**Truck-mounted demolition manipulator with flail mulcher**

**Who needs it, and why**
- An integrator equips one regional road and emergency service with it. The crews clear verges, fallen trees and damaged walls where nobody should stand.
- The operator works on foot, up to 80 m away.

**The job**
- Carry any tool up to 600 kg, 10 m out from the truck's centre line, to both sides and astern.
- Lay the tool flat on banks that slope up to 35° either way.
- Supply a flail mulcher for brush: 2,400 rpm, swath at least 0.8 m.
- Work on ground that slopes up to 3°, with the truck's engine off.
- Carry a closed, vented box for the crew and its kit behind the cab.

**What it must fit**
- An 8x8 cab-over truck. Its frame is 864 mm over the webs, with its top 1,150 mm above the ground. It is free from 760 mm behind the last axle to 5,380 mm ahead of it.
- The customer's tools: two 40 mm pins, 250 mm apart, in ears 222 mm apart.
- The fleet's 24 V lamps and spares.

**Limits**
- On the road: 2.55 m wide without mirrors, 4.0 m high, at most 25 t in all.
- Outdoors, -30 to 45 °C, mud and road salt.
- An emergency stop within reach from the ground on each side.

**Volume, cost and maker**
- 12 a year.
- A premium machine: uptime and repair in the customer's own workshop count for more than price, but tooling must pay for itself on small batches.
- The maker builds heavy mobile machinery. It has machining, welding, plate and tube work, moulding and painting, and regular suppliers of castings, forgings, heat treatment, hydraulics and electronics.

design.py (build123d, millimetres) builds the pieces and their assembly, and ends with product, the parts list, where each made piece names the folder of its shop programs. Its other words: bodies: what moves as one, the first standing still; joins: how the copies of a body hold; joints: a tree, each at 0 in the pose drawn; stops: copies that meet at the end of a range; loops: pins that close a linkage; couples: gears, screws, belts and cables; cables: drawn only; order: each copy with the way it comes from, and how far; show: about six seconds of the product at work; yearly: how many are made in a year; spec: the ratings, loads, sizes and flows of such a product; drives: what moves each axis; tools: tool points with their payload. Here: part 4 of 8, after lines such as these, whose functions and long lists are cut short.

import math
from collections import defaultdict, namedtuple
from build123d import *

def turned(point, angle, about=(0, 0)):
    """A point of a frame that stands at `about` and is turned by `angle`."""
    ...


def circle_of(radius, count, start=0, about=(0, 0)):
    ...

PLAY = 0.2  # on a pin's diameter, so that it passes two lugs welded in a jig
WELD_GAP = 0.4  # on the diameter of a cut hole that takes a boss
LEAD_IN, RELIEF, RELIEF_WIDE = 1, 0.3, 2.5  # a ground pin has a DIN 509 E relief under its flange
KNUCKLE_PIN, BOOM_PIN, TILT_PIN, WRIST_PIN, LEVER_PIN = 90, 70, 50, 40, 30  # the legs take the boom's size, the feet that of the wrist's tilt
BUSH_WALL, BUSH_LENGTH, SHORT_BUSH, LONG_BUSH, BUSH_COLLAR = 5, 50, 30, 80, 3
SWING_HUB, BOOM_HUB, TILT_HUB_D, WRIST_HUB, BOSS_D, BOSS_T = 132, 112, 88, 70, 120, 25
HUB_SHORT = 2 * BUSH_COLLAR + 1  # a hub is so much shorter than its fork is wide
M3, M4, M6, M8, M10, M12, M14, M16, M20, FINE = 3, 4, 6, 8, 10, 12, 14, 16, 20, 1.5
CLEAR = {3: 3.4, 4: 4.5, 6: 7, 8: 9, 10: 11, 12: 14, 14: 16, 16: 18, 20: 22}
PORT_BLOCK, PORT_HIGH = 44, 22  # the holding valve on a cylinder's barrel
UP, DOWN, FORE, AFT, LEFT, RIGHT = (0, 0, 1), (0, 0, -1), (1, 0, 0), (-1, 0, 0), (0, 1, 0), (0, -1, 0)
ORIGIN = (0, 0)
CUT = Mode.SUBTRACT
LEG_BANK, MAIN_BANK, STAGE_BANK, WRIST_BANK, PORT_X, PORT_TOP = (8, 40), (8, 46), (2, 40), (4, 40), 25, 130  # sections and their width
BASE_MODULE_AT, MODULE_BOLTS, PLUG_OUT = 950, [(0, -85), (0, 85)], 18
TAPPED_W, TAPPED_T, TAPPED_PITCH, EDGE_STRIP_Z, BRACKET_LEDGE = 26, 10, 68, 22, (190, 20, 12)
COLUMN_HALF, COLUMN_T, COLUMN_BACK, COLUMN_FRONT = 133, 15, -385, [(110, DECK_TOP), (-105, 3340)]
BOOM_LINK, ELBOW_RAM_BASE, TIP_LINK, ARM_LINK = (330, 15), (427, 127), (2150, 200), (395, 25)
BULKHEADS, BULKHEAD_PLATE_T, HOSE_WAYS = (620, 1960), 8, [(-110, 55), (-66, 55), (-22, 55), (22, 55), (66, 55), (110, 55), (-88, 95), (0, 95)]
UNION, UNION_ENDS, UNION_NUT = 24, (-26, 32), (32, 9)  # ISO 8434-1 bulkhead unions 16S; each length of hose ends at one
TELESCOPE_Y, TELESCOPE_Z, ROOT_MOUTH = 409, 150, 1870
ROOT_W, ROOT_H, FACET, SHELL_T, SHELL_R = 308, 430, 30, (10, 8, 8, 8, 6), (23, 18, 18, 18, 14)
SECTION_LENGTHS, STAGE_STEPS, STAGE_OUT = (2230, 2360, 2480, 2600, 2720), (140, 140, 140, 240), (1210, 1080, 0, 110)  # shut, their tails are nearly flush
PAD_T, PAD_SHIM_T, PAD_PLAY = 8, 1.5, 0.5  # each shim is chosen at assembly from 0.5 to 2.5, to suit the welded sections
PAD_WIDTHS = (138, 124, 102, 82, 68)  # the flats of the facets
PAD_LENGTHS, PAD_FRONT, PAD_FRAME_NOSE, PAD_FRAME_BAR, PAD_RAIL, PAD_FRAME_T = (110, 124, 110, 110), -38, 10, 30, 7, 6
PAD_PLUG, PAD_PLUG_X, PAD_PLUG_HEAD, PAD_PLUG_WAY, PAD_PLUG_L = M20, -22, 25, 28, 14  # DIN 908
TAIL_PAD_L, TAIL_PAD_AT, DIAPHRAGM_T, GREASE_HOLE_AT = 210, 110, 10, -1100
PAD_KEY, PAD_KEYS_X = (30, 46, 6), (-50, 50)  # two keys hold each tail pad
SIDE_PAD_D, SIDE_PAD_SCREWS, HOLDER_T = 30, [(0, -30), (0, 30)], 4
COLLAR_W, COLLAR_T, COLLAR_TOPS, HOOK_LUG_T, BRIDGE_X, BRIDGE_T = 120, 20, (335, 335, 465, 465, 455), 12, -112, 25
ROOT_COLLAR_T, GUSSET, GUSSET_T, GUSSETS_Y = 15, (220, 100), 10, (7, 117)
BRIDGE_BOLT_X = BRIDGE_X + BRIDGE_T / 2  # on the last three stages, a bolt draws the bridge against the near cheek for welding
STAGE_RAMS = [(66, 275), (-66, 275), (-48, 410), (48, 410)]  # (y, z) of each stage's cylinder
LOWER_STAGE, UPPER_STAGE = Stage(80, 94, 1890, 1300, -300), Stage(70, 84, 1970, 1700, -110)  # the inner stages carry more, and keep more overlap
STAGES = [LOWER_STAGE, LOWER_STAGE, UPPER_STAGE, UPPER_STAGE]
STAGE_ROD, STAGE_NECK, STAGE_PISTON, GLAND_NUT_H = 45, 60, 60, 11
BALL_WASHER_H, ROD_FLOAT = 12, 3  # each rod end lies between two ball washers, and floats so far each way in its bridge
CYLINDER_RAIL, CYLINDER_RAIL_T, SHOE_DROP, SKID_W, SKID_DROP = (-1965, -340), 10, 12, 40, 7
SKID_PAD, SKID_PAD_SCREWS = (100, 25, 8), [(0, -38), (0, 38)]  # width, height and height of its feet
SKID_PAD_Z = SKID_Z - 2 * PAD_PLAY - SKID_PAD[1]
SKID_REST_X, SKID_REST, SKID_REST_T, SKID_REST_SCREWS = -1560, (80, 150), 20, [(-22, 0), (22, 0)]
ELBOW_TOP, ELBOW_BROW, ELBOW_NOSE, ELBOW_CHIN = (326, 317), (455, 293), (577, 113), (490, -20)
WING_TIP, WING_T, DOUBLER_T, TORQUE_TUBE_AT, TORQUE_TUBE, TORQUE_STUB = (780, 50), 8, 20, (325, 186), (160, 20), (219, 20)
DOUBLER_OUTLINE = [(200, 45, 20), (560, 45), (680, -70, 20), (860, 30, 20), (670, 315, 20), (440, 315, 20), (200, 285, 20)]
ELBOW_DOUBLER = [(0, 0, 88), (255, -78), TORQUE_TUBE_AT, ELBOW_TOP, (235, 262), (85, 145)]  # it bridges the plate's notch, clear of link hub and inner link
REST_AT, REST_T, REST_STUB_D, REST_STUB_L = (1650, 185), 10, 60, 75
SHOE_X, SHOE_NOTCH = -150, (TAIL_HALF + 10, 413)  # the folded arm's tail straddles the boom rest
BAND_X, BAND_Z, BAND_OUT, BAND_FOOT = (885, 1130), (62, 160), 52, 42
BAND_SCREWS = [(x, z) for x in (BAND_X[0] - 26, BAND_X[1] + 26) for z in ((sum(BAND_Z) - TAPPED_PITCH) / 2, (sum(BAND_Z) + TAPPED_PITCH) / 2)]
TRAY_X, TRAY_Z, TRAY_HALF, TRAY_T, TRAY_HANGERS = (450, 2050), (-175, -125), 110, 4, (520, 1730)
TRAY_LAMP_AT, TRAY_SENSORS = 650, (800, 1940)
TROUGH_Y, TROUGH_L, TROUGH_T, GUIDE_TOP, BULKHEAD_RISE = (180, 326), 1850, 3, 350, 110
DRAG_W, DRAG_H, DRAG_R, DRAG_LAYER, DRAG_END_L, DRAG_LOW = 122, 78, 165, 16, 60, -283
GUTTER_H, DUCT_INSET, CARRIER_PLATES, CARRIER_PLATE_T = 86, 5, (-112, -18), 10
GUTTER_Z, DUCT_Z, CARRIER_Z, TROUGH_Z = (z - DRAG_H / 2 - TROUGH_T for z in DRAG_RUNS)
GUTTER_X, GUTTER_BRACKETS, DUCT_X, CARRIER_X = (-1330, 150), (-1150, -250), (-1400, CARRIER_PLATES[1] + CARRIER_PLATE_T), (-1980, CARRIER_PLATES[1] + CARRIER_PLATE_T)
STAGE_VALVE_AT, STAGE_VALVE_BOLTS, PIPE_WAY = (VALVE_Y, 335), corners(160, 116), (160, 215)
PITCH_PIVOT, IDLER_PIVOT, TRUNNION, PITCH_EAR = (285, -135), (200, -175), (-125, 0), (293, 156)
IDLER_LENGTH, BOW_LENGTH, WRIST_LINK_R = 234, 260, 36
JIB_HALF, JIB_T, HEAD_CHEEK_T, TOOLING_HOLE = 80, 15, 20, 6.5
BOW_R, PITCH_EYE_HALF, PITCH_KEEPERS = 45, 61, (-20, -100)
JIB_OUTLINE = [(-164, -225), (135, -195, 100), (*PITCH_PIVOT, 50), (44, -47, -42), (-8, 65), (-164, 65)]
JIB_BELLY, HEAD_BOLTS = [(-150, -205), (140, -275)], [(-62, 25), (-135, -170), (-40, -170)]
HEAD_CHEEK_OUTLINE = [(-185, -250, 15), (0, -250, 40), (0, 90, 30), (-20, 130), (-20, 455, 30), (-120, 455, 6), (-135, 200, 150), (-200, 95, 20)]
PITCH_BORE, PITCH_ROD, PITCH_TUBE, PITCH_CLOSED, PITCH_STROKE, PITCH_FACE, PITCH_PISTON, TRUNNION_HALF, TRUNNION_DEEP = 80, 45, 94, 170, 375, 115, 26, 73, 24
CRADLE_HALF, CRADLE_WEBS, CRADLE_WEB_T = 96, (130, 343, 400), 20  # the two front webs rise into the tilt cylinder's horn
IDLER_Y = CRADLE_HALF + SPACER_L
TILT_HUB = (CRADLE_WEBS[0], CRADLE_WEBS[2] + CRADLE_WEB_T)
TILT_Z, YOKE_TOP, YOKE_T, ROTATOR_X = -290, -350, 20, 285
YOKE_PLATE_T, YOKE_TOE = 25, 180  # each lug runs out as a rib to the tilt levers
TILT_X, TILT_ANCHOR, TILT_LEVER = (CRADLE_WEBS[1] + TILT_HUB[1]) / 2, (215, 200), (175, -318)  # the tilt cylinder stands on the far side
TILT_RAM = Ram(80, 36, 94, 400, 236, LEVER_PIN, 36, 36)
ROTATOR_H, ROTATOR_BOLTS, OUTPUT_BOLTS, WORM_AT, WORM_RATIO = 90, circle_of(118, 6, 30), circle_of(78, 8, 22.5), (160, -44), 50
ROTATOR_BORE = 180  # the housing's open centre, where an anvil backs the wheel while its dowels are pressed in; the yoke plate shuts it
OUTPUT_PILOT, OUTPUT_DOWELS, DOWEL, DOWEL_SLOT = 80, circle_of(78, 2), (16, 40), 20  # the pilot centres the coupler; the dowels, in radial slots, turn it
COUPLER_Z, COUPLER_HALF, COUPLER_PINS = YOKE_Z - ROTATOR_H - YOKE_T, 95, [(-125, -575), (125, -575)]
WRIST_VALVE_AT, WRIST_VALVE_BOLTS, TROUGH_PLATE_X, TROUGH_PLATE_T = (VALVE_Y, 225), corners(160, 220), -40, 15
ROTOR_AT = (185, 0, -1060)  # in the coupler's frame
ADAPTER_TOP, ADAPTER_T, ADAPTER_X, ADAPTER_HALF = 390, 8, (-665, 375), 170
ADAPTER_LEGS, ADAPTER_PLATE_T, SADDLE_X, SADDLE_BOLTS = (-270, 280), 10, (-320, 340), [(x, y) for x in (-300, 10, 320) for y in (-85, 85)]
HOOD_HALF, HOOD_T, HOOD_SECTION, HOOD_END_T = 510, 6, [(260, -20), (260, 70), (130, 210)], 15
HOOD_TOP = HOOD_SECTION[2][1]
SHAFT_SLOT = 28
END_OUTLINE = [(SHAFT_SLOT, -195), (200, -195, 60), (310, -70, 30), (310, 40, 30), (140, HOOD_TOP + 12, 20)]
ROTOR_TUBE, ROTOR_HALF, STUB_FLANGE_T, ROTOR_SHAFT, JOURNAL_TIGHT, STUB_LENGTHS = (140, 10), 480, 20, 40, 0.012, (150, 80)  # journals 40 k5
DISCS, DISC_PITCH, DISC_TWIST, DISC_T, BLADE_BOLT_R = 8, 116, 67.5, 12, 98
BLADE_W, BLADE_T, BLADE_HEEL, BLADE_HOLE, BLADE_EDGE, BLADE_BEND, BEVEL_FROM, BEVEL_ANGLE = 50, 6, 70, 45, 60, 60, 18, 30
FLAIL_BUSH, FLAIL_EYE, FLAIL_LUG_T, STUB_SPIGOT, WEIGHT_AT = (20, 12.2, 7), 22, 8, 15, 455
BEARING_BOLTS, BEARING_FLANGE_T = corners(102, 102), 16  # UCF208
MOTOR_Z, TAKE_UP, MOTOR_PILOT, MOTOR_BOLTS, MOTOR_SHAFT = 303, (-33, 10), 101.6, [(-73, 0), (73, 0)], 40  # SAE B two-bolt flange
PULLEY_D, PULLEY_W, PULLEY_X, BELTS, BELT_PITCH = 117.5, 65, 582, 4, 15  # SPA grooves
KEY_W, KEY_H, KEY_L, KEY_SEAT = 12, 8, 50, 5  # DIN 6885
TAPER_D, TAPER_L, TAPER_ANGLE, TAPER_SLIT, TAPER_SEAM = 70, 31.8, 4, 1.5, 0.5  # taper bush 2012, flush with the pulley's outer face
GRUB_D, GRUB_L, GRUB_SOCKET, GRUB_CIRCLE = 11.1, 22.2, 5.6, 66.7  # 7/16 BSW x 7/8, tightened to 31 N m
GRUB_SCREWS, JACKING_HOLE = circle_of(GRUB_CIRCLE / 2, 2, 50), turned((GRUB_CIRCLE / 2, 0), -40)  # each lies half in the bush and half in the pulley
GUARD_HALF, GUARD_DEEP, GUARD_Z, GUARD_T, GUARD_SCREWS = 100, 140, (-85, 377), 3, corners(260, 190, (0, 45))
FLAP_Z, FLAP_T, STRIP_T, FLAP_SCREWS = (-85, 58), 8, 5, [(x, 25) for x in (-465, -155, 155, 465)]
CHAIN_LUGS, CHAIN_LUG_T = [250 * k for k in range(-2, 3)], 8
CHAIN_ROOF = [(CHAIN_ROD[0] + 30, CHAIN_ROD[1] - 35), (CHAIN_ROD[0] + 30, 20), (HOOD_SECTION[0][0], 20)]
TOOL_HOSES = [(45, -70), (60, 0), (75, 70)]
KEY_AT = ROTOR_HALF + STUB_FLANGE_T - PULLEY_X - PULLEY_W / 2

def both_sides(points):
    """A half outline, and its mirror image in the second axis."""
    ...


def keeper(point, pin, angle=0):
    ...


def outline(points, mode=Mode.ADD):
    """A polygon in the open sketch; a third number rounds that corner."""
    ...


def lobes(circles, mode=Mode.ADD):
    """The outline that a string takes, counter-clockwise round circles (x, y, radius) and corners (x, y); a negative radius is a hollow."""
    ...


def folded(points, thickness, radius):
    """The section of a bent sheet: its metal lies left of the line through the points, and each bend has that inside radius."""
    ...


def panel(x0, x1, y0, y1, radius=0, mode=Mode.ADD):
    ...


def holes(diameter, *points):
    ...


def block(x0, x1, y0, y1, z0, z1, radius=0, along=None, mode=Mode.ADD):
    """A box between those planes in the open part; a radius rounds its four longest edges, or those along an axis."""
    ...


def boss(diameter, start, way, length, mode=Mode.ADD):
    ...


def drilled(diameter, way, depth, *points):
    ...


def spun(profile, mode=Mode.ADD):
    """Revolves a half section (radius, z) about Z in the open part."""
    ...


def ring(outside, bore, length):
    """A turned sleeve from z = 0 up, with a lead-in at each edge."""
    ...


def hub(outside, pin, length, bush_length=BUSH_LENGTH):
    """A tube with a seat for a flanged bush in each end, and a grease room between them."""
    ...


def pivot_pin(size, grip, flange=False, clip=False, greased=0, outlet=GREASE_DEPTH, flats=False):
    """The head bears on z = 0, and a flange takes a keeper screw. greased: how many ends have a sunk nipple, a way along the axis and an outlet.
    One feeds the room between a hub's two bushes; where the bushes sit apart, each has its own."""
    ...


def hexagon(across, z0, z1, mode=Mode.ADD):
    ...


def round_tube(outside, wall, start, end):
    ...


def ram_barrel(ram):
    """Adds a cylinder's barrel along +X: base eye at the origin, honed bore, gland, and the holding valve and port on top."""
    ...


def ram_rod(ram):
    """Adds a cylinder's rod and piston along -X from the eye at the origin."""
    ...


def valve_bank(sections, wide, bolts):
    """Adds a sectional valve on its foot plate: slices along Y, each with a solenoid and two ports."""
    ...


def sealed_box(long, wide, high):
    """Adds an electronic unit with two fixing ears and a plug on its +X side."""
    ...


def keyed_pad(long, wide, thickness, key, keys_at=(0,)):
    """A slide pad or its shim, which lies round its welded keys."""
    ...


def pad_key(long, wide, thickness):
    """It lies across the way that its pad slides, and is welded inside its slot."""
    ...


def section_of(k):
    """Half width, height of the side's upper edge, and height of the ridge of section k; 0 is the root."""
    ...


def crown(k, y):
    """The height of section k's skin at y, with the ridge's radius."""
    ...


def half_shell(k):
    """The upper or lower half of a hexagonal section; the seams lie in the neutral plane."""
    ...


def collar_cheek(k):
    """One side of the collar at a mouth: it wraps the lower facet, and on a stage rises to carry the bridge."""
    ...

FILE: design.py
def bridge(k):
    """The plate across section k that holds its own cylinder by the gland, and the rod of the one before."""
    half, _, ridge = section_of(k)
    wide, foot = half + JIB_T * (k == 4), (half - 17, crown(k, half - 17))
    side = [(0, ridge, 10), foot, (wide, foot[1]), (wide, COLLAR_TOPS[k], 12)]
    with BuildPart() as piece:
        with BuildSketch():
            outline(both_sides(side) if k else [(5, ridge - 5 * math.tan(math.radians(FACET))), foot, (foot[0], COLLAR_TOPS[k], 50), (5, COLLAR_TOPS[k], 50)])
            if k < 4:
                holes(STAGE_NECK + 1, STAGE_RAMS[k])
            if k > 0:
                holes(M20 + 2 * ROD_FLOAT, STAGE_RAMS[k - 1])
            if k == 2:  # the last cylinder's barrel passes
                panel(STAGE_RAMS[3][0] - SKID_PAD[0] / 2 - 2, half + 30, SKID_PAD_Z, 2 * COLLAR_TOPS[k], 2, CUT)
        extrude(amount=BRIDGE_T)
        if k in (1, 2):
            drilled(M8, RIGHT, 14, *[(STAGE_RAMS[k + 1][0] + y, SKID_PAD_Z, BRIDGE_T / 2) for _, y in SKID_PAD_SCREWS])
        if k > 1:
            drilled(M16, FORE, 26, (-wide, STAGE_RAMS[k - 1][1], BRIDGE_T / 2))
    return piece.part


def diaphragm(k):
    """It is welded into the tail of stage k, and keeps its shape under the pads."""
    half, eave, ridge = section_of(k)
    wall, radius = SHELL_T[k], SHELL_R[k] + 1
    half, eave, ridge = half - wall, eave - wall * math.tan(math.radians(FACET)), ridge - wall / math.cos(math.radians(FACET))
    with BuildPart() as piece:
        with BuildSketch():
            outline(both_sides([(0, -ridge, radius), (half, -eave, radius), (half, eave, radius), (0, ridge, radius)]))
            holes(round(0.8 * half, -1), ORIGIN)
        extrude(amount=DIAPHRAGM_T)
    return piece.part


def channel(ends, floor, heights, inset=0):
    """An open gutter for a drag chain or its pipes."""
    near, far = TROUGH_Y[0] + inset, TROUGH_Y[1] - inset
    with BuildPart() as piece:
        with BuildSketch(Plane.YZ.offset(ends[0])):
            folded([(near, floor + heights[0]), (near, floor), (far, floor), (far, floor + heights[-1])], TROUGH_T, 4)
        extrude(amount=ends[1] - ends[0])
    return piece.part


def pipe_window(y, z):
    """Cuts the way for the two pipes and the lead of a stage cylinder."""
    panel(y - 12, y + 12, z - 30, z + 30, 10, CUT)


def wing(k):
    """Frame and outline of one of the three facets that run from the elbow plate to the root's doubler."""
    near = [Vector(x, -COLUMN_HALF, z) for x, z in (ELBOW_TOP, ELBOW_BROW, ELBOW_NOSE, ELBOW_CHIN)]
    tip = Vector(WING_TIP[0], TELESCOPE_Y - ROOT_W / 2 - DOUBLER_T, WING_TIP[1])
    brow = tip + (near[1] - near[2]) * 1.25
    far = [brow + (near[0] - near[1]) * 1.2, brow, tip, tip + (near[3] - near[2]) * 0.7]
    plane = Plane(near[k], x_dir=near[k + 1] - near[k], z_dir=(near[k + 1] - near[k]).cross(far[k] - near[k]))
    return Location(plane), [tuple(plane.to_local_coords(p))[:2] for p in (near[k], near[k + 1], far[k + 1], far[k])]


def make_root_shell():
    return half_shell(0)


def make_first_stage_shell():
    return half_shell(1)


def make_first_diaphragm():
    return diaphragm(1)


def make_second_stage_shell():
    return half_shell(2)


def make_second_diaphragm():
    return diaphragm(2)


def make_third_stage_shell():
    return half_shell(3)


def make_third_diaphragm():
    return diaphragm(3)


def make_fourth_stage_shell():
    return half_shell(4)


def make_fourth_diaphragm():
    return diaphragm(4)


def make_root_collar_cheek():
    return collar_cheek(0)


def make_first_collar_cheek():
    return collar_cheek(1)


def make_second_collar_cheek():
    return collar_cheek(2)


def make_third_collar_cheek():
    return collar_cheek(3)


def make_root_bridge():
    return bridge(0)


def make_bridge_gusset():
    with BuildPart() as piece:
        with BuildSketch():
            outline([ORIGIN, (0, GUSSET[1]), (-15, GUSSET[1]), (-GUSSET[0], 12), (-GUSSET[0], 0)])
        extrude(amount=GUSSET_T)
    return piece.part


def make_first_bridge():
    return bridge(1)


def make_second_bridge():
    return bridge(2)


def make_third_bridge():
    return bridge(3)


def make_fourth_bridge():
    return bridge(4)


def make_hook_lug():
    with BuildPart() as piece:
        with BuildSketch():
            outline(both_sides([(COLLAR_W / 2, -105, 35), (COLLAR_W / 2, 0)]))
            holes(26, (0, -62))
        extrude(amount=HOOK_LUG_T)
    return piece.part


def mouth_pad(k, thickness=PAD_T):
    """A pad in the mouth of section k, or its shim."""
    with BuildPart() as piece:
        with BuildSketch():
            RectangleRounded(PAD_LENGTHS[k] - WELD_GAP, PAD_WIDTHS[k] - 2 * PAD_RAIL - WELD_GAP, 6)
        extrude(amount=thickness)
    return piece.part


def pad_frame(k):
    """It stops a mouth pad at both ends, over the pad's whole width, and fills its facet, so that it cannot turn."""
    half, back = PAD_WIDTHS[k] / 2, PAD_FRONT - PAD_LENGTHS[k]
    with BuildPart() as piece:
        with BuildSketch():
            panel(back - PAD_FRAME_BAR, PAD_FRAME_NOSE, -half, half, 6)
            panel(back, PAD_FRONT, PAD_RAIL - half, half - PAD_RAIL, 6, CUT)
            holes(PAD_PLUG, (PAD_PLUG_X, 0))
        extrude(amount=PAD_FRAME_T)
    return piece.part


def tail_pad(k, thickness=PAD_T):
    """It runs in section k, and lies round two keys on the next stage's tail."""
    return keyed_pad(TAIL_PAD_L, PAD_WIDTHS[k + 1], thickness, PAD_KEY, PAD_KEYS_X)


def side_plate(thickness, hole):
    """An oval with the holes for a side pad's two screws."""
    with BuildPart() as piece:
        with BuildSketch():
            SlotOverall(92, 44, rotation=90)
            holes(hole, *SIDE_PAD_SCREWS)
        extrude(amount=thickness)
    return piece.part


def make_wide_mouth_pad():
    return mouth_pad(0)


def make_wide_mouth_shim():
    return mouth_pad(0, PAD_SHIM_T)


def make_first_mouth_frame():
    return pad_frame(0)


def make_first_tail_pad():
    return tail_pad(0)


def make_first_tail_shim():
    return tail_pad(0, PAD_SHIM_T)


def make_pad_key():
    return pad_key(*PAD_KEY)


def make_second_mouth_frame():
    return pad_frame(1)


def make_second_tail_pad():
    return tail_pad(1)


def make_second_tail_shim():
    return tail_pad(1, PAD_SHIM_T)


def make_third_mouth_pad():
    return mouth_pad(2)


def make_third_mouth_shim():
    return mouth_pad(2, PAD_SHIM_T)


def make_third_mouth_frame():
    return pad_frame(2)


def make_third_tail_pad():
    return tail_pad(2)


def make_third_tail_shim():
    return tail_pad(2, PAD_SHIM_T)


def make_fourth_mouth_pad():
    return mouth_pad(3)


def make_fourth_mouth_shim():
    return mouth_pad(3, PAD_SHIM_T)


def make_fourth_mouth_frame():
    return pad_frame(3)


def make_fourth_tail_pad():
    return tail_pad(3)


def make_fourth_tail_shim():
    return tail_pad(3, PAD_SHIM_T)


def make_side_pad():
    with BuildPart() as piece:
        boss(SIDE_PAD_D, (0, 0, 0), AFT, COLLAR_T + SHELL_T[1] + PAD_T + PAD_SHIM_T)
    return piece.part


def make_side_pad_holder():
    return side_plate(HOLDER_T, CLEAR[M8])


def make_root_side_pad():
    """The tips of two screws in the collar peg it. Like the round side pads, it is faced to suit at assembly."""
    return side_plate(PAD_T + PAD_SHIM_T, M8 + PLAY)


def make_elbow_plate():
    with BuildPart() as piece:
        with BuildSketch():
            lobes([(0, 0, 88), (*ARM_LINK, 92), ELBOW_CHIN, ELBOW_NOSE, ELBOW_BROW, ELBOW_TOP, (235, 262), (90, 120)])
            holes(BOOM_HUB + WELD_GAP, ORIGIN)
            holes(BOSS_D + WELD_GAP, ARM_LINK)
        extrude(amount=COLUMN_T)
    return piece.part


def make_elbow_doubler():
    """It lies inside the far elbow plate, which takes most of the arm's moment, and runs from the hub to the torque tube."""
    with BuildPart() as piece:
        with BuildSketch():
            lobes(ELBOW_DOUBLER)
            holes(BOOM_HUB + WELD_GAP, ORIGIN)
            holes(TORQUE_TUBE[0] + WELD_GAP, TORQUE_TUBE_AT)
        extrude(amount=COLUMN_T)
    return piece.part


def make_elbow_bulkhead():
    half = COLUMN_HALF + COLUMN_T
    with BuildPart() as piece:
        with BuildSketch():
            outline(both_sides([(half - 35, BULKHEAD_RISE, 20), (half - 35, 0), (half, 0), (half, BULKHEAD_RISE + 125, 15)]))
            holes(UNION + 1, *[(y, z + BULKHEAD_RISE) for y, z in HOSE_WAYS])
        extrude(amount=BULKHEAD_PLATE_T)
    return piece.part


def make_elbow_pad():
    with BuildPart() as piece:
        with BuildSketch():
            RectangleRounded(170, 90, 15)
            SlotOverall(70, 14, mode=CUT)
        extrude(amount=12)
    return piece.part


def make_torque_tube():
    return round_tube(*TORQUE_TUBE, -COLUMN_HALF, COLUMN_HALF)


def make_torque_stub():
    return round_tube(*TORQUE_STUB, COLUMN_HALF + COLUMN_T, TELESCOPE_Y - ROOT_W / 2 - DOUBLER_T)


def make_root_doubler():
    with BuildPart() as piece:
        with BuildSketch():
            outline(DOUBLER_OUTLINE)
        extrude(amount=DOUBLER_T)
    return piece.part


def make_rest_plate():
    with BuildPart() as piece:
        with BuildSketch():
            lobes([(0, 0, 46), (58, -112, 24), (70, 42, 24)])
        extrude(amount=REST_T)
    return piece.part


def make_rest_stub():
    with BuildPart() as piece:
        boss(REST_STUB_D, (0, 0, 0), FORE, REST_STUB_L)
    return piece.part


def make_rest_shoe():
    y, z = SHOE_NOTCH
    foot = [(TELESCOPE_Y - out, TELESCOPE_Z + crown(0, out)) for out in (135, 30)]
    with BuildPart() as piece:
        with BuildSketch():
            outline([*foot, (y + 55, z + 40, 6), (y + 35, z + 40, 6), (y + 14, z), (y - 14, z), (y - 35, z + 40, 6), (y - 52, z + 40, 6), (y - 45, z - 30, 30)])
        extrude(amount=20)
    return piece.part


def make_hose_rail():
    with BuildPart() as piece:
        with BuildSketch():
            outline([(610, 315), (655, 315), (560, 460, 20), (240, 510), (235, 478), (535, 430, 10)])
        extrude(amount=10)
    return piece.part


def make_wing_roof():
    with BuildPart() as piece:
        with BuildSketch():
            outline(wing(0)[1])
        extrude(amount=WING_T)
    return piece.part


def make_wing_face():
    with BuildPart() as piece:
        with BuildSketch():
            outline(wing(1)[1])
        extrude(amount=WING_T)
    return piece.part


def make_wing_chin():
    near, chin, *far = wing(2)[1]
    with BuildPart() as piece:
        with BuildSketch():
            outline([near, (chin[0] - 12, chin[1]), *far])  # it stops short of the inner link's swing
        extrude(amount=WING_T)
    return piece.part


def make_hose_band():
    x0, x1 = BAND_X
    with BuildPart() as piece:
        with BuildSketch(Plane.XY.offset(BAND_Z[0])):
            folded([(x0 - BAND_FOOT, -TAPPED_T - TRAY_T), (x0, -TAPPED_T - TRAY_T), (x0, -BAND_OUT), (x1, -BAND_OUT), (x1, -TAPPED_T - TRAY_T), (x1 + BAND_FOOT, -TAPPED_T - TRAY_T)], TRAY_T, 6)
        extrude(amount=BAND_Z[1] - BAND_Z[0])
        drilled(CLEAR[M8], RIGHT, TRAY_T, *[(x, -TAPPED_T, z) for x, z in BAND_SCREWS])
    return piece.part


def make_tapped_strip():
    """It takes the screws of the hose band, or stiffens the free end of a leg guard's skirt."""
    with BuildPart() as piece:
        with BuildSketch():
            RectangleRounded(TAPPED_W, TAPPED_PITCH + 30, 5)
            holes(M8, (0, -TAPPED_PITCH / 2), (0, TAPPED_PITCH / 2))
        extrude(amount=TAPPED_T)
    return piece.part


def make_hose_tray():
    with BuildPart() as piece:
        with BuildSketch(Plane.YZ.offset(TRAY_X[0])):
            folded(both_sides([(-TRAY_HALF, TRAY_Z[1]), (-TRAY_HALF, TRAY_Z[0])]), TRAY_T, 6)
        extrude(amount=TRAY_X[1] - TRAY_X[0])
        drilled(CLEAR[M8], UP, TRAY_T, (TRAY_LAMP_AT, 0, TRAY_Z[0]), *[(x + along, 0, TRAY_Z[0]) for x in TRAY_SENSORS for _, along in MODULE_BOLTS])
    return piece.part


def make_tray_hanger():
    half, keel = TRAY_HALF - 12, TELESCOPE_Z - ROOT_H / 2
    with BuildPart() as piece:
        with BuildSketch():
            outline(both_sides([(half, TRAY_Z[0] + TRAY_T), (half, keel + half * math.tan(math.radians(FACET))), (0, keel, 10)]))
            panel(12 - half, half - 12, TRAY_Z[0] + 16, keel - 20, 10, CUT)
        extrude(amount=10)
    return piece.part


def make_hose_trough():
    return channel((-TROUGH_L, 0), TROUGH_Z, [GUTTER_H])


def make_root_gutter():
    return channel(GUTTER_X, GUTTER_Z, [GUTTER_H])


def make_gutter_bracket():
    side, near = ROOT_W / 2, TROUGH_Y[0]
    with BuildPart() as piece:
        with BuildSketch():
            outline([(70, -crown(0, 70)), (TRAY_HALF + 8, TRAY_Z[1] - TELESCOPE_Z + 10), (130, GUTTER_Z - 25, 20), (TROUGH_Y[1], GUTTER_Z - 15), (TROUGH_Y[1], GUTTER_Z), (near, GUTTER_Z), (near, GUTTER_Z + GUTTER_H), (side + 16, -70), (side, -70), (side, -section_of(0)[1])])
        extrude(amount=CARRIER_PLATE_T)
    return piece.part


def make_carrier_gutter():
    """Behind the carrier's plates, its tall near wall guides the second chain's bend."""
    gutter = channel(CARRIER_X, CARRIER_Z, (GUIDE_TOP - CARRIER_Z, GUTTER_H))
    with BuildPart() as piece:
        add(gutter)
        block(CARRIER_PLATES[0], 0, *TROUGH_Y, CARRIER_Z + GUTTER_H, GUIDE_TOP, mode=CUT)
    return piece.part


def make_carrier_duct():
    return channel(DUCT_X, DUCT_Z, [GUTTER_H], DUCT_INSET)


def make_carrier_plate():
    with BuildPart() as piece:
        with BuildSketch():
            outline([(section_of(2)[0] + COLLAR_T, DUCT_Z - 22), (TROUGH_Y[1] + 14, DUCT_Z - 22, 15), (TROUGH_Y[1] + 14, TROUGH_Z - 10, 15), (section_of(2)[0] + COLLAR_T, TROUGH_Z - 10)])
            pipe_window(*PIPE_WAY)
            panel(TROUGH_Y[0] + DUCT_INSET - 0.5, TROUGH_Y[1] - DUCT_INSET + 0.5, DUCT_Z, CARRIER_Z + 1, mode=CUT)
            panel(TROUGH_Y[0] - PLAY / 2, TROUGH_Y[1] + PLAY / 2, CARRIER_Z, CARRIER_Z + GUTTER_H + 1, mode=CUT)
            holes(M8, *[turned(p, 0, STAGE_VALVE_AT) for p in STAGE_VALVE_BOLTS])
        extrude(amount=CARRIER_PLATE_T)
    return piece.part


def make_drag_chain_end():
    with BuildPart() as piece:
        block(0, DRAG_END_L, -DRAG_W / 2, DRAG_W / 2, -DRAG_H / 2, DRAG_H / 2)
        for z in (-DRAG_LAYER, DRAG_LAYER):
            block(0, DRAG_END_L, 11 - DRAG_W / 2, DRAG_W / 2 - 11, z - 15, z + 15, mode=CUT)
    return piece.part


def make_stage_valve():
    with BuildPart() as piece:
        valve_bank(*STAGE_BANK, STAGE_VALVE_BOLTS)
    return piece.part


def stage_barrel(stage):
    """Adds a barrel behind the gland's shoulder; the threaded neck passes through the bridge."""
    boss(stage.tube, (0, 0, 0), AFT, stage.barrel - 8)
    add(Solid.make_cone(stage.tube / 2, stage.tube / 2 - 8, 8, Plane((8 - stage.barrel, 0, 0), z_dir=AFT)))
    boss(STAGE_NECK, (0, 0, 0), FORE, BRIDGE_T + 2 * GLAND_NUT_H + 4)
    block(stage.port - 30, stage.port + 30, -24, 24, 0, stage.tube / 2 + PORT_HIGH, 4)
    drilled(stage.bore, FORE, stage.stroke + STAGE_PISTON, (-stage.stroke - 4 * STAGE_PISTON, 0, 0))
    drilled(STAGE_ROD + 0.1, FORE, 4 * STAGE_PISTON, (-3 * STAGE_PISTON, 0, 0))


def make_stage_cylinder_barrel():
    with BuildPart() as piece:
        block(40 - LOWER_STAGE.barrel, 120 - LOWER_STAGE.barrel, -20, 20, -LOWER_STAGE.tube / 2 - SHOE_DROP, 0, 6, Axis.Y)  # the tail shoe
        stage_barrel(LOWER_STAGE)
    return piece.part


def make_upper_stage_cylinder_barrel():
    low, end = -UPPER_STAGE.tube / 2 - SKID_DROP, -UPPER_STAGE.barrel
    pipe = [Vector(x, -38, z) for x, z in ((end + 30, -26), (-350, -26), (-290, -43), (-20, -43))]
    with BuildPart() as piece:
        with BuildSketch(Plane.XZ):  # the skid, with a tip that rides up on the rest
            outline([(end - 60, low + 14), (end - 60, low + 18), (end, low + 10), (-4, low + 10), (-4, low), (end, low)])
        extrude(amount=SKID_W / 2, both=True)
        for start, stop in zip(pipe, pipe[1:]):  # the pipe from the gland to the cap end
            boss(10, start, stop - start, (stop - start).length)
        for point in pipe:
            block(point.X - 8, point.X + 8, point.Y - 6, 0, point.Z - 6, point.Z + 6)
        stage_barrel(UPPER_STAGE)
    return piece.part

def stage_rod(k):
    """The origin lies on the bridge, a ball washer ahead of the shoulder of the rod's M20 end; the collar behind holds its ports and holding valves."""
    long = STAGE_STEPS[k] + STAGES[k].stroke + 4 * STAGE_PISTON
    with BuildPart() as piece:
        boss(STAGE_ROD, (-BALL_WASHER_H, 0, 0), AFT, long - BALL_WASHER_H)
        boss(STAGES[k].bore - 0.1, (-long, 0, 0), FORE, STAGE_PISTON)
        boss(STAGE_NECK - 4, (-BALL_WASHER_H, 0, 0), AFT, 45)
        boss(M20, (-BALL_WASHER_H, 0, 0), FORE, BRIDGE_T + 2 * BALL_WASHER_H + 35)
    return piece.part


def make_stage_cylinder_rod():
    return stage_rod(0)


def make_upper_stage_cylinder_rod():
    return stage_rod(2)


def make_last_stage_cylinder_rod():
    return stage_rod(3)


def make_gland_nut():
    with BuildPart() as piece:
        ring(80, STAGE_NECK, GLAND_NUT_H)
        with PolarLocations(40, 4):
            Box(6, 7, 30, mode=CUT)
    return piece.part


def make_ball_washer():
    """The washer and its seat are drawn as one"""
    with BuildPart() as piece:
        spun([(10.5, 0), (25, 0), (25, 8), (17, 8), (18, 9.5), (18, BALL_WASHER_H), (10.5, BALL_WASHER_H)])
    return piece.part


def make_cylinder_rail():
    y, z = STAGE_RAMS[0]
    low, top = crown(0, y - CYLINDER_RAIL_T), z - LOWER_STAGE.tube / 2 - SHOE_DROP - PAD_PLAY
    with BuildPart() as piece:
        with BuildSketch():
            outline([(CYLINDER_RAIL[0] - 30, low), (CYLINDER_RAIL[1] + 30, low), (CYLINDER_RAIL[1], top, 10), (CYLINDER_RAIL[0], top, 10)])
        extrude(amount=CYLINDER_RAIL_T)
    return piece.part


def make_skid_pad():
    wide, high, foot = SKID_PAD
    with BuildPart() as piece:
        with BuildSketch():
            outline(both_sides([(wide / 2, 0), (wide / 2, foot), (SKID_W / 2 + 4, foot, 3), (SKID_W / 2 + 4, high, 2)]))
        extrude(amount=BRIDGE_T)
        drilled(CLEAR[M8], LEFT, foot, *[(y, 0, BRIDGE_T / 2) for _, y in SKID_PAD_SCREWS])
    return piece.part


def make_skid_rest_post():
    low, top = crown(0, 0), SKID_PAD_Z + SKID_PAD[1] - SKID_REST_T
    with BuildPart() as piece:
        with BuildSketch():
            outline(both_sides([(70, low), (SKID_REST[0] / 2, top)]))
        extrude(amount=COLLAR_T)
        drilled(M8, RIGHT, 14, *[(x, top, COLLAR_T / 2) for x, _ in SKID_REST_SCREWS])
    return piece.part


def make_skid_rest():
    with BuildPart() as piece:
        with BuildSketch():
            RectangleRounded(*SKID_REST, 8)
            holes(CLEAR[M8], *SKID_REST_SCREWS)
        extrude(amount=SKID_REST_T)
    return piece.part


def make_length_sensor():
    with BuildPart() as piece:
        sealed_box(56, 130, 80)
    return piece.part


def make_arm_lamp():
    with BuildPart() as piece:
        spun([(0, -16), (4, -16), (4, 0), (14, 0), (14, 25), (0, 25)])
        boss(130, (-35, 0, 82), FORE, 70)
        fillet(piece.edges().filter_by(GeomType.CIRCLE).sort_by(Axis.X)[0], 18)
        drilled(110, AFT, 8, (35, 0, 82))
    return piece.part


# --- Wrist


def make_jib_plate():
    with BuildPart() as piece:
        with BuildSketch():
            lobes(JIB_OUTLINE)
            holes(WRIST_PIN, TRUNNION)
            holes(WRIST_HUB + WELD_GAP, IDLER_PIVOT, PITCH_PIVOT)
            holes(M16, *HEAD_BOLTS)
            holes(TOOLING_HOLE, (-130, -100), (-20, 0), (120, -220))
        extrude(amount=JIB_T)
    return piece.part


def make_jib_belly():
    with BuildPart() as piece:
        with BuildSketch():
            panel(0, math.dist(*JIB_BELLY), -JIB_HALF, JIB_HALF)
        extrude(amount=10)
    return piece.part


def make_wrist_hub():
    return hub(WRIST_HUB, WRIST_PIN, 2 * CRADLE_HALF - HUB_SHORT, SHORT_BUSH)


def make_head_cheek():
    with BuildPart() as piece:
        with BuildSketch():
            outline(HEAD_CHEEK_OUTLINE)
            holes(CLEAR[M16], (BRIDGE_BOLT_X, STAGE_RAMS[3][1]))
            holes(WRIST_PIN + WELD_GAP, TRUNNION)
            holes(M8, keeper(TRUNNION, WRIST_PIN, -90))
            holes(CLEAR[M16], *HEAD_BOLTS)
        extrude(amount=HEAD_CHEEK_T)
    return piece.part


def make_trough_plate():
    inner, low = JIB_HALF + JIB_T + HEAD_CHEEK_T, WRIST_VALVE_AT[1] - 130
    with BuildPart() as piece:
        with BuildSketch():
            outline([(inner, low), (TROUGH_Y[1] + 12, low, 15), (TROUGH_Y[1] + 12, TROUGH_Z + GUTTER_H + 10, 20), (TROUGH_Y[0] - 12, TROUGH_Z + GUTTER_H + 10, 20), (inner, COLLAR_TOPS[4] - 15)])
            panel(TROUGH_Y[0] + 14, TROUGH_Y[1] - 14, TROUGH_Z + 10, TROUGH_Z + DRAG_H, 6, CUT)
            pipe_window(PIPE_WAY[0] - 4, STAGE_RAMS[3][1])
            holes(M8, *[turned(p, 0, WRIST_VALVE_AT) for p in WRIST_VALVE_BOLTS])
        extrude(amount=TROUGH_PLATE_T)
    return piece.part


def make_wrist_valve():
    with BuildPart() as piece:
        valve_bank(*WRIST_BANK, WRIST_VALVE_BOLTS)
    return piece.part


def make_pitch_cylinder_barrel():
    floor = PITCH_FACE - 45 - PITCH_STROKE - PITCH_PISTON
    with BuildPart() as piece:
        boss(PITCH_TUBE, (floor - 12, 0, 0), FORE, PITCH_FACE - floor + 12)
        boss(70, (0, -TRUNNION_HALF, 0), LEFT, 2 * TRUNNION_HALF)
        for hand in (-1, 1):
            drilled(WRIST_PIN, (0, -hand, 0), TRUNNION_DEEP + 1, (0, hand * TRUNNION_HALF, 0))
        drilled(PITCH_BORE, FORE, PITCH_STROKE + PITCH_PISTON, (floor, 0, 0))
        drilled(PITCH_ROD + 0.1, FORE, PITCH_FACE, (0, 0, 0))
    return piece.part


def make_pitch_cylinder_rod():
    tail = PITCH_FACE - 45 - PITCH_STROKE - PITCH_PISTON - PITCH_CLOSED
    with BuildPart() as piece:
        boss(66, (0, -PITCH_EYE_HALF, 0), LEFT, 2 * PITCH_EYE_HALF)
        boss(PITCH_ROD, (0, 0, 0), AFT, -tail)
        boss(PITCH_BORE - 0.1, (tail, 0, 0), FORE, PITCH_PISTON)
        drilled(WRIST_PIN, LEFT, 2 * JIB_HALF, (0, -JIB_HALF, 0))
    return piece.part


def make_idler_link():
    with BuildPart() as piece:
        with BuildSketch():
            lobes([(0, 0, WRIST_LINK_R), (IDLER_LENGTH, 0, WRIST_LINK_R)])
            holes(WRIST_PIN, ORIGIN, (IDLER_LENGTH, 0))
            holes(M8, keeper(ORIGIN, WRIST_PIN), keeper((IDLER_LENGTH, 0), WRIST_PIN, 180))
        extrude(amount=JIB_T)
    return piece.part


def make_bow_link():
    with BuildPart() as piece:
        with BuildSketch():
            lobes([(0, 0, BOW_R), (BOW_LENGTH / 2, -175, -160), (BOW_LENGTH, 0, BOW_R), (BOW_LENGTH / 2, -70, 155)])
            holes(WRIST_HUB + WELD_GAP, ORIGIN, (BOW_LENGTH, 0))
        extrude(amount=JIB_T)
    return piece.part


def make_bow_bridge():
    with BuildPart() as piece:
        with BuildSketch():
            Rectangle(60, 2 * JIB_HALF)
        extrude(amount=JIB_T)
    return piece.part


def make_bow_sleeve():
    with BuildPart() as piece:
        ring(WRIST_HUB, WRIST_PIN + 2 * BUSH_WALL, SHORT_BUSH + 1)
    return piece.part


def make_cradle_side():
    with BuildPart() as piece:
        with BuildSketch():
            lobes([(0, 0, 45), (135, -182, 15), (405, -182, 15), (420, 0), (332, 0), (*PITCH_EAR, 38), (190, 90, -55)])
            holes(WRIST_PIN, ORIGIN, PITCH_EAR)
            holes(M8, *[keeper(point, WRIST_PIN, angle) for point, angle in zip((ORIGIN, PITCH_EAR), PITCH_KEEPERS)])
            holes(TOOLING_HOLE, (90, -50), (280, 50), (320, -120))
        extrude(amount=JIB_T)
    return piece.part


def make_cradle_web():
    with BuildPart() as piece:
        with BuildSketch():
            lobes([(CRADLE_HALF, -60), (-CRADLE_HALF, -60), (-CRADLE_HALF, -195), (0, TILT_Z, 57), (CRADLE_HALF, -195)])
            holes(TILT_HUB_D + WELD_GAP, (0, TILT_Z))
        extrude(amount=CRADLE_WEB_T)
    return piece.part


def make_tilt_hub():
    return hub(TILT_HUB_D, TILT_PIN, TILT_HUB[1] - TILT_HUB[0])


def make_tilt_horn():
    """A web of the cradle, from the tilt hub up to the cylinder's anchor."""
    with BuildPart() as piece:
        with BuildSketch():
            lobes([(-CRADLE_HALF, -195), (0, TILT_Z, 57), (CRADLE_HALF, -195), (CRADLE_HALF, 10), (CRADLE_HALF + JIB_T, 10), (165, 135, -36), (*TILT_ANCHOR, 34), (95, 200, 65), (-CRADLE_HALF, 40)])
            holes(TILT_HUB_D + WELD_GAP, (0, TILT_Z))
            holes(LEVER_PIN, TILT_ANCHOR)
            holes(TOOLING_HOLE, (0, -150), (0, 40), (90, 200))
        extrude(amount=CRADLE_WEB_T)
    return piece.part


def make_yoke_plate():
    with BuildPart() as piece:
        with BuildSketch():
            outline([(-190, -140, 50), (170, -140, 50), (170, 220, 10), (20, 220, 20), (-190, YOKE_TOE + 5, 10)])
            holes(CLEAR[M16], *ROTATOR_BOLTS)
        extrude(amount=YOKE_PLATE_T)
    return piece.part


def make_yoke_lug():
    foot = YOKE_TOP - TILT_Z
    with BuildPart() as piece:
        with BuildSketch():
            lobes([(-80, foot), (YOKE_TOE, foot), (0, 0, 50)])
            holes(TILT_PIN, ORIGIN)
            holes(M8, keeper(ORIGIN, TILT_PIN))
        extrude(amount=YOKE_T)
    return piece.part


def make_tilt_lever():
    with BuildPart() as piece:
        with BuildSketch():
            lobes([(-100, YOKE_TOP - TILT_LEVER[1]), (40, YOKE_TOP - TILT_LEVER[1]), (0, 0, 32), (-100, -15)])
            holes(LEVER_PIN, ORIGIN)
        extrude(amount=YOKE_T)
    return piece.part


def make_tilt_cylinder_barrel():
    with BuildPart() as piece:
        ram_barrel(TILT_RAM)
    return piece.part


def make_tilt_cylinder_rod():
    with BuildPart() as piece:
        ram_rod(TILT_RAM)
    return piece.part


def make_rotator_housing():
    with BuildPart() as piece:
        spun([(ROTATOR_BORE / 2, 0), (140, 0), (140, -69), (134, -75), (100, -75), (100, -60), (108, -60), (108, -30), (ROTATOR_BORE / 2, -30)])
        boss(80, (WORM_AT[0], -150, WORM_AT[1]), LEFT, 280)  # the worm's case
        block(WORM_AT[0] - 40, WORM_AT[0] + 40, 125, 270, WORM_AT[1] - 40, WORM_AT[1] + 40, 14)  # its orbital motor
        drilled(50, LEFT, 220, (WORM_AT[0], -110, WORM_AT[1]))
        drilled(24, LEFT, 50, (WORM_AT[0], -150, WORM_AT[1]))
        spun([(100, -56), (136, -56), (136, -32), (100, -32)], CUT)
        drilled(M16, DOWN, 28, *[(*p, 0) for p in ROTATOR_BOLTS])
    return piece.part


def make_rotator_worm_wheel():
    with BuildPart() as piece:
        spun([(0, -30.1), (107.9, -30.1), (107.9, -33), (134.6, -33), (134.6, -55), (107.9, -55), (107.9, -59.9), (99.9, -59.9), (99.9, -ROTATOR_H), (0, -ROTATOR_H)])
        boss(OUTPUT_PILOT - 0.05, (0, 0, -ROTATOR_H), DOWN, 10)
        drilled(M16, UP, 28, *[(*p, -ROTATOR_H) for p in OUTPUT_BOLTS])
        drilled(DOWEL[0], UP, DOWEL[1] - YOKE_T + 3, *[(*p, -ROTATOR_H) for p in OUTPUT_DOWELS])
    return piece.part


def make_rotator_worm():
    with BuildPart() as piece:
        spun([(0, -109.9), (24.95, -109.9), (24.95, 109.9), (11.95, 109.9), (11.95, 152), (0, 152)])
        hexagon(19, 152, 168)  # for turning by hand
    return piece.part


def make_coupler_plate():
    with BuildPart() as piece:
        with BuildSketch():
            RectangleRounded(350, 2 * (COUPLER_HALF + JIB_T), 10)
            holes(OUTPUT_PILOT, ORIGIN)
            holes(CLEAR[M16], *OUTPUT_BOLTS)
            with Locations(*OUTPUT_DOWELS):
                SlotOverall(DOWEL_SLOT, DOWEL[0], mode=CUT)
        extrude(amount=YOKE_T)
    return piece.part


def make_coupler_dowel():
    with BuildPart() as piece:
        r, long, c = DOWEL[0] / 2, DOWEL[1], DOWEL[0] / 10
        spun([(0, 0), (r - c, 0), (r, c), (r, long - c), (r - c, long), (0, long)])
    return piece.part


def make_coupler_cheek():
    with BuildPart() as piece:
        with BuildSketch():
            lobes([(160, COUPLER_Z), (-160, COUPLER_Z), (*COUPLER_PINS[0], 48), (0, -680, -100), (*COUPLER_PINS[1], 48)])
            holes(WRIST_PIN, *COUPLER_PINS)
        extrude(amount=JIB_T)
    return piece.part


def make_trunnion_pin():
    return pivot_pin(WRIST_PIN, JIB_HALF + JIB_T + HEAD_CHEEK_T - TRUNNION_HALF + TRUNNION_DEEP - 2, flange=True)


def make_cradle_pin():
    return pivot_pin(WRIST_PIN, 2 * (CRADLE_HALF + JIB_T), flange=True, greased=1)


def make_idler_pin():
    return pivot_pin(WRIST_PIN, 2 * (IDLER_Y + JIB_T), flange=True, clip=True, greased=2, outlet=IDLER_Y + JIB_T - PITCH_EYE_HALF - SHORT_BUSH / 2)


def make_coupler_pin():
    return pivot_pin(WRIST_PIN, 2 * (COUPLER_HALF + 2 * JIB_T + 1), flange=True)


def make_tilt_pin():
    return pivot_pin(TILT_PIN, TILT_HUB[1] - TILT_HUB[0] + HUB_SHORT + 2 * YOKE_T, flange=True, greased=1)


# --- Mulcher


def hood_end(crown):
    """Adds an end plate: skid, a slot that lets the rotor in from below, and the bearing's bolt holes."""
    outline(both_sides([(0, SHAFT_SLOT), (SHAFT_SLOT, SHAFT_SLOT, 26), *END_OUTLINE, *crown])[1:])
    holes(M14, *BEARING_BOLTS)


def stub_shaft(length):
    """Adds a rotor journal, the flange that is welded to the tube, and the spigot that centres it in the tube's bore."""
    r, flange, spigot, top = (ROTOR_SHAFT + JOURNAL_TIGHT) / 2, ROTOR_TUBE[0] / 2, (ROTOR_TUBE[0] - PLAY) / 2 - ROTOR_TUBE[1], STUB_FLANGE_T + STUB_SPIGOT
    spun([(0, -length), (r - LEAD_IN, -length), (r, 2 * LEAD_IN - length), (r, -RELIEF_WIDE), (r - RELIEF, 4 * RELIEF - RELIEF_WIDE), (r - RELIEF, 0),
          (flange, 0), (flange, STUB_FLANGE_T), (spigot, STUB_FLANGE_T), (spigot, top - LEAD_IN), (spigot - LEAD_IN, top), (0, top)])


def belt_section(k, deep):
    """Rib or groove k of an SPA drive, its top at the pulley's rim."""
    z = PULLEY_W / 2 + (k - (BELTS - 1) / 2) * BELT_PITCH
    r, narrow = PULLEY_D / 2, 6.5 - deep * math.tan(math.radians(19))
    return [(r - deep, z - narrow), (r, z - 6.5), (r, z + 6.5), (r - deep, z + narrow)]


def make_adapter_deck():
    with BuildPart() as piece:
        with BuildSketch(Plane.YZ.offset(ADAPTER_X[0])):
            folded(both_sides([(ADAPTER_HALF + 45, ADAPTER_TOP - 40), (ADAPTER_HALF, ADAPTER_TOP)]), ADAPTER_T, 18)
        extrude(amount=ADAPTER_X[1] - ADAPTER_X[0])
    return piece.part


def make_adapter_ear():
    low = ROTOR_AT[2] + ADAPTER_TOP
    with BuildPart() as piece:
        with BuildSketch():
            lobes([(-185, low), (300, low), (260, -490, 15), (*COUPLER_PINS[1], 48), (0, -545, -70), (*COUPLER_PINS[0], 45)])
            holes(WRIST_PIN, *COUPLER_PINS)
            holes(M8, *[keeper(p, WRIST_PIN, -90) for p in COUPLER_PINS])
            outline([(180, low + 20, 10), (270, low + 20, 10), (245, low + 130, 10)], CUT)
        extrude(amount=JIB_T)
    return piece.part


def make_adapter_leg():
    with BuildPart() as piece:
        with BuildSketch():
            outline(both_sides([(105, HOOD_TOP + ADAPTER_PLATE_T), (105, 290, 40), (ADAPTER_HALF - 15, 350), (ADAPTER_HALF - 15, ADAPTER_TOP - ADAPTER_T)]))
            panel(-45, 95, 255, 335, 20, CUT)  # the motor's hoses pass
        extrude(amount=ADAPTER_PLATE_T)
    return piece.part


def make_adapter_spine():
    with BuildPart() as piece:
        with BuildSketch():
            panel(ADAPTER_LEGS[0] + ADAPTER_PLATE_T, ADAPTER_LEGS[1], HOOD_TOP + ADAPTER_PLATE_T, ADAPTER_TOP - ADAPTER_T)
        extrude(amount=ADAPTER_PLATE_T)
    return piece.part


def make_adapter_saddle():
    with BuildPart() as piece:
        with BuildSketch():
            panel(*SADDLE_X, -110, 110, 15)
            holes(CLEAR[M12], *SADDLE_BOLTS)
        extrude(amount=ADAPTER_PLATE_T)
    return piece.part


def make_hose_horn():
    """It leads the tool's three hoses over the end of the adapter."""
    with BuildPart() as piece:
        with BuildSketch():
            outline([(0, -120), (200, -120, 15), (200, 120, 15), (0, 120)])
            holes(48, *TOOL_HOSES)
        extrude(amount=ADAPTER_PLATE_T)
    return piece.part


def make_mulcher_hood():
    with BuildPart() as piece:
        with BuildSketch(Plane.YZ):
            folded(both_sides(HOOD_SECTION), HOOD_T, 14)
        extrude(amount=HOOD_HALF, both=True)
        drilled(CLEAR[M12], DOWN, HOOD_T, *[(*p, HOOD_TOP) for p in SADDLE_BOLTS])
        drilled(CLEAR[M8], LEFT, HOOD_T, *[(x, -HOOD_SECTION[0][0], z) for x, z in FLAP_SCREWS])
    return piece.part


def make_hood_idle_end():
    with BuildPart() as piece:
        with BuildSketch():
            hood_end([])
        extrude(amount=HOOD_END_T)
    return piece.part


def make_hood_drive_end():
    with BuildPart() as piece:
        with BuildSketch():
            hood_end([(GUARD_HALF + 5, GUARD_Z[1] + GUARD_T, 15)])
            for y, size in [(0, MOTOR_PILOT + WELD_GAP), *[(y, CLEAR[M12] - 1) for y, _ in MOTOR_BOLTS]]:  # the motor slides down to take the belt, and up to tension it
                with Locations((y, MOTOR_Z + sum(TAKE_UP) / 2)):
                    SlotCenterToCenter(TAKE_UP[1] - TAKE_UP[0], size, rotation=90, mode=CUT)
            holes(M8, *GUARD_SCREWS)
        extrude(amount=HOOD_END_T)
    return piece.part


def make_rotor_tube():
    return round_tube(*ROTOR_TUBE, -ROTOR_HALF, ROTOR_HALF)


def make_rotor_drive_stub():
    with BuildPart() as piece:
        stub_shaft(STUB_LENGTHS[0])
        with BuildSketch(Plane.YZ.offset(ROTOR_SHAFT / 2 - KEY_SEAT)):
            with Locations((0, KEY_AT)):
                SlotOverall(KEY_L, KEY_W, rotation=90)
        extrude(amount=KEY_H, mode=CUT)
    return piece.part


def make_rotor_idle_stub():
    with BuildPart() as piece:
        stub_shaft(STUB_LENGTHS[1])
    return piece.part


def make_rotor_key():
    with BuildPart() as piece:
        with BuildSketch():
            SlotOverall(KEY_L, KEY_W, rotation=90)
        extrude(amount=KEY_H)
    return piece.part


def make_rotor_disc():
    with BuildPart() as piece:
        with BuildSketch():
            lobes([(BLADE_BOLT_R, 0, 28), (0, 1, 84), (-BLADE_BOLT_R, 0, 28), (0, -1, 84)])
            holes(ROTOR_TUBE[0] + WELD_GAP, ORIGIN)
            holes(CLEAR[M12] - 1, *circle_of(BLADE_BOLT_R, 2))
        extrude(amount=DISC_T)
    return piece.part


def make_flail_lug():
    """With the disc's ear it makes the fork in which a flail swings."""
    with BuildPart() as piece:
        with BuildSketch():
            lobes([(50, -34), (BLADE_BOLT_R, 0, 20), (50, 34)])
            holes(ROTOR_TUBE[0], ORIGIN)
            holes(CLEAR[M12] - 1, (BLADE_BOLT_R, 0))
        extrude(amount=FLAIL_LUG_T)
    return piece.part


def make_balance_weight():
    """The rotor is balanced on its journals to G16 of ISO 21940; each end gets one, cut and placed to suit"""
    with BuildPart() as piece:
        with BuildSketch():
            panel(55, ROTOR_TUBE[0] / 2 + 12, -25, 25, 4)
            holes(ROTOR_TUBE[0], ORIGIN)
        extrude(amount=DISC_T)
    return piece.part


def make_flail_blade(ground=True):
    """Bevelled on both edges, so that it serves either side of a disc and can be turned when blunt."""
    with BuildPart() as piece:
        with BuildSketch(Plane.XZ):
            folded([turned((-BLADE_HEEL - 1, 0), -BLADE_BEND), ORIGIN, (BLADE_EDGE, 0)], BLADE_T, 20)
        extrude(amount=BLADE_W / 2, both=True)
        with Locations(Rot(0, BLADE_BEND, 0) * Pos(-BLADE_HOLE, 0, 0)):
            Cylinder(FLAIL_EYE / 2, 3 * BLADE_T, mode=CUT)
        with BuildSketch(Plane(Rot(0, BLADE_BEND, 0) * Pos(-BLADE_HOLE, 0, 0))):  # a round heel, so that it swings clear of the tube
            panel(-BLADE_W, 0, -BLADE_W, BLADE_W)
            Circle(BLADE_W / 2, mode=CUT)
        extrude(amount=BLADE_T, mode=CUT)
        if ground:
            with BuildSketch(Plane.YZ.offset(BEVEL_FROM)):
                for hand in (-1, 1):
                    outline([(hand * BLADE_W / 2, 0), (hand * BLADE_W / 2, BLADE_T), (hand * (BLADE_W / 2 - BLADE_T / math.tan(math.radians(BEVEL_ANGLE))), BLADE_T)])
            extrude(amount=BLADE_EDGE, mode=CUT)
    return piece.part


def make_flail_bush():
    outside, bore, long = FLAIL_BUSH
    with BuildPart() as piece:
        spun([(bore / 2, 0), (outside / 2, 0), (outside / 2, long), (bore / 2, long)])
    return piece.part


def make_rotor_bearing_housing():
    with BuildPart() as piece:
        with BuildSketch():
            RectangleRounded(130, 130, 14)
            holes(CLEAR[M14], *BEARING_BOLTS)
        extrude(amount=BEARING_FLANGE_T)
        spun([(0, 0), (50, 0), (46, 36), (0, 36)])
        spun([(0, 0), (27, 0), (27, 14), (33, 14), (33, 28), (27, 28), (27, 36), (0, 36)], CUT)
    return piece.part


def make_rotor_bearing_inner_ring():
    with BuildPart() as piece:
        spun([(ROTOR_SHAFT / 2, 2), (26, 2), (26, 14.05), (32.95, 14.05), (32.95, 27.95), (26, 27.95), (26, 51), (ROTOR_SHAFT / 2, 51)])
    return piece.part


def make_rotor_motor():
    """The flange lies on z = 0, the shaft points to -Z."""
    with BuildPart() as piece:
        with BuildSketch():
            lobes([(*MOTOR_BOLTS[0], 16), (0, -1, 60), (*MOTOR_BOLTS[1], 16), (0, 1, 60)])
            holes(CLEAR[M12], *MOTOR_BOLTS)
        extrude(amount=BEARING_FLANGE_T)
        spun([(0, -60), (35, -60), (MOTOR_PILOT / 2, -12), (MOTOR_PILOT / 2, 0), (56, 0), (56, 140), (0, 140)])
        block(-58, 58, -50, 50, 130, 180, 8)
        spun([(0, -60), (MOTOR_SHAFT / 2 + 0.05, -60), (MOTOR_SHAFT / 2 + 0.05, 40), (42, 40), (42, 120), (0, 120)], CUT)
    return piece.part


def make_rotor_motor_shaft():
    end = HOOD_HALF - PULLEY_X - PULLEY_W
    with BuildPart() as piece:
        spun([(0, end), (MOTOR_SHAFT / 2, end), (MOTOR_SHAFT / 2, 40.1), (41.9, 40.1), (41.9, 119.9), (0, 119.9)])
        block(0, MOTOR_SHAFT / 2 + KEY_H - KEY_SEAT, 0.01 - KEY_W / 2, KEY_W / 2 - 0.01, end + 5, end + 5 + KEY_L)
    return piece.part


def make_pulley():
    """Two grub screws drive the slit taper bush into the pulley's cone, which shuts it on the shaft. Pulley, bush and screws are bought as a set, and drawn in one"""
    r, c, back = ROTOR_SHAFT / 2, LEAD_IN, PULLEY_W - TAPER_L
    wide, narrow = TAPER_D / 2, TAPER_D / 2 - TAPER_L * math.tan(math.radians(TAPER_ANGLE))
    with BuildPart() as piece:
        ring(PULLEY_D, ROTOR_SHAFT, PULLEY_W)
        for k in range(BELTS):
            spun(belt_section(k, 14), CUT)
        block(0, ROTOR_SHAFT / 2 + KEY_H - KEY_SEAT + 0.3, -KEY_W / 2, KEY_W / 2, 0, PULLEY_W, mode=CUT)
        spun([(0, 0), (narrow, 0), (narrow, back), (r + c, back), (r, back + c), (0, back + c)], CUT)  # the room behind the bush
        spun([(wide - TAPER_SEAM, PULLEY_W), (wide, PULLEY_W - TAPER_SEAM), (wide, PULLEY_W)], CUT)  # the bush's edge
        with BuildSketch(Plane.XZ):
            outline([(0, back), (0, PULLEY_W), (-wide, PULLEY_W), (-narrow, back)])
        extrude(amount=TAPER_SLIT / 2, both=True, mode=CUT)
        drilled(GRUB_D, DOWN, GRUB_L, (*JACKING_HOLE, PULLEY_W))
        drilled(GRUB_D, DOWN, TAPER_SEAM, *[(*p, PULLEY_W) for p in GRUB_SCREWS])
        with BuildSketch(Plane.XY.offset(PULLEY_W)):
            with Locations(*GRUB_SCREWS):
                RegularPolygon(GRUB_SOCKET / 2, 6, major_radius=False)
        extrude(amount=-GRUB_SOCKET, mode=CUT)
    return piece.part


def make_drive_belt():
    with BuildPart() as piece:
        with BuildLine() as run:
            CenterArc(ORIGIN, PULLEY_D / 2, 0, -180)
            Line((-PULLEY_D / 2, 0), (-PULLEY_D / 2, MOTOR_Z))
            CenterArc((0, MOTOR_Z), PULLEY_D / 2, 180, -180)
            Line((PULLEY_D / 2, MOTOR_Z), (PULLEY_D / 2, 0))
        with BuildSketch(Plane.XZ):
            for k in range(BELTS):
                outline([(r + 0.1, z) for r, z in belt_section(k, 10)])
            panel(PULLEY_D / 2 + 0.1, PULLEY_D / 2 + 2, 3, PULLEY_W - 3)
        sweep(path=run.wire())
    return piece.part


def make_belt_guard():
    with BuildPart() as piece:
        with BuildSketch(Plane.XZ.offset(-GUARD_Z[1])):
            folded(both_sides([(GUARD_HALF + 45, GUARD_T), (GUARD_HALF, GUARD_T), (GUARD_HALF, GUARD_DEEP)]), GUARD_T, 4)
        extrude(amount=GUARD_Z[1] - GUARD_Z[0])
        drilled(CLEAR[M8], UP, GUARD_T, *[(*p, 0) for p in GUARD_SCREWS])
    return piece.part


def make_guard_cap():
    with BuildPart() as piece:
        with BuildSketch():
            outline(both_sides([(GUARD_HALF, 1), (GUARD_HALF, GUARD_DEEP, 7)]))
        extrude(amount=GUARD_T)
    return piece.part


def make_rubber_flap():
    with BuildPart() as piece:
        with BuildSketch():
            panel(-HOOD_HALF + 2, HOOD_HALF - 2, *FLAP_Z, 5)
            holes(CLEAR[M8], *FLAP_SCREWS)
        extrude(amount=FLAP_T)
    return piece.part


def make_flap_strip():
    with BuildPart() as piece:
        with BuildSketch():
            panel(-HOOD_HALF + 2, HOOD_HALF - 2, -8, FLAP_Z[1], 5)
            holes(CLEAR[M8], *FLAP_SCREWS)
        extrude(amount=STRIP_T)
    return piece.part


def make_chain_rod():
    with BuildPart() as piece:
        boss(M10, (0, 0, 0), DOWN, 2 * CHAIN_LUGS[-1] + 40)
    return piece.part


def make_chain_roof():
    """It carries the hood on over the rod and down behind the top links, so that nothing flies out above the curtain."""
    with BuildPart() as piece:
        with BuildSketch(Plane.YZ):
            folded(CHAIN_ROOF, HOOD_T, 14)
        extrude(amount=HOOD_HALF, both=True)
    return piece.part
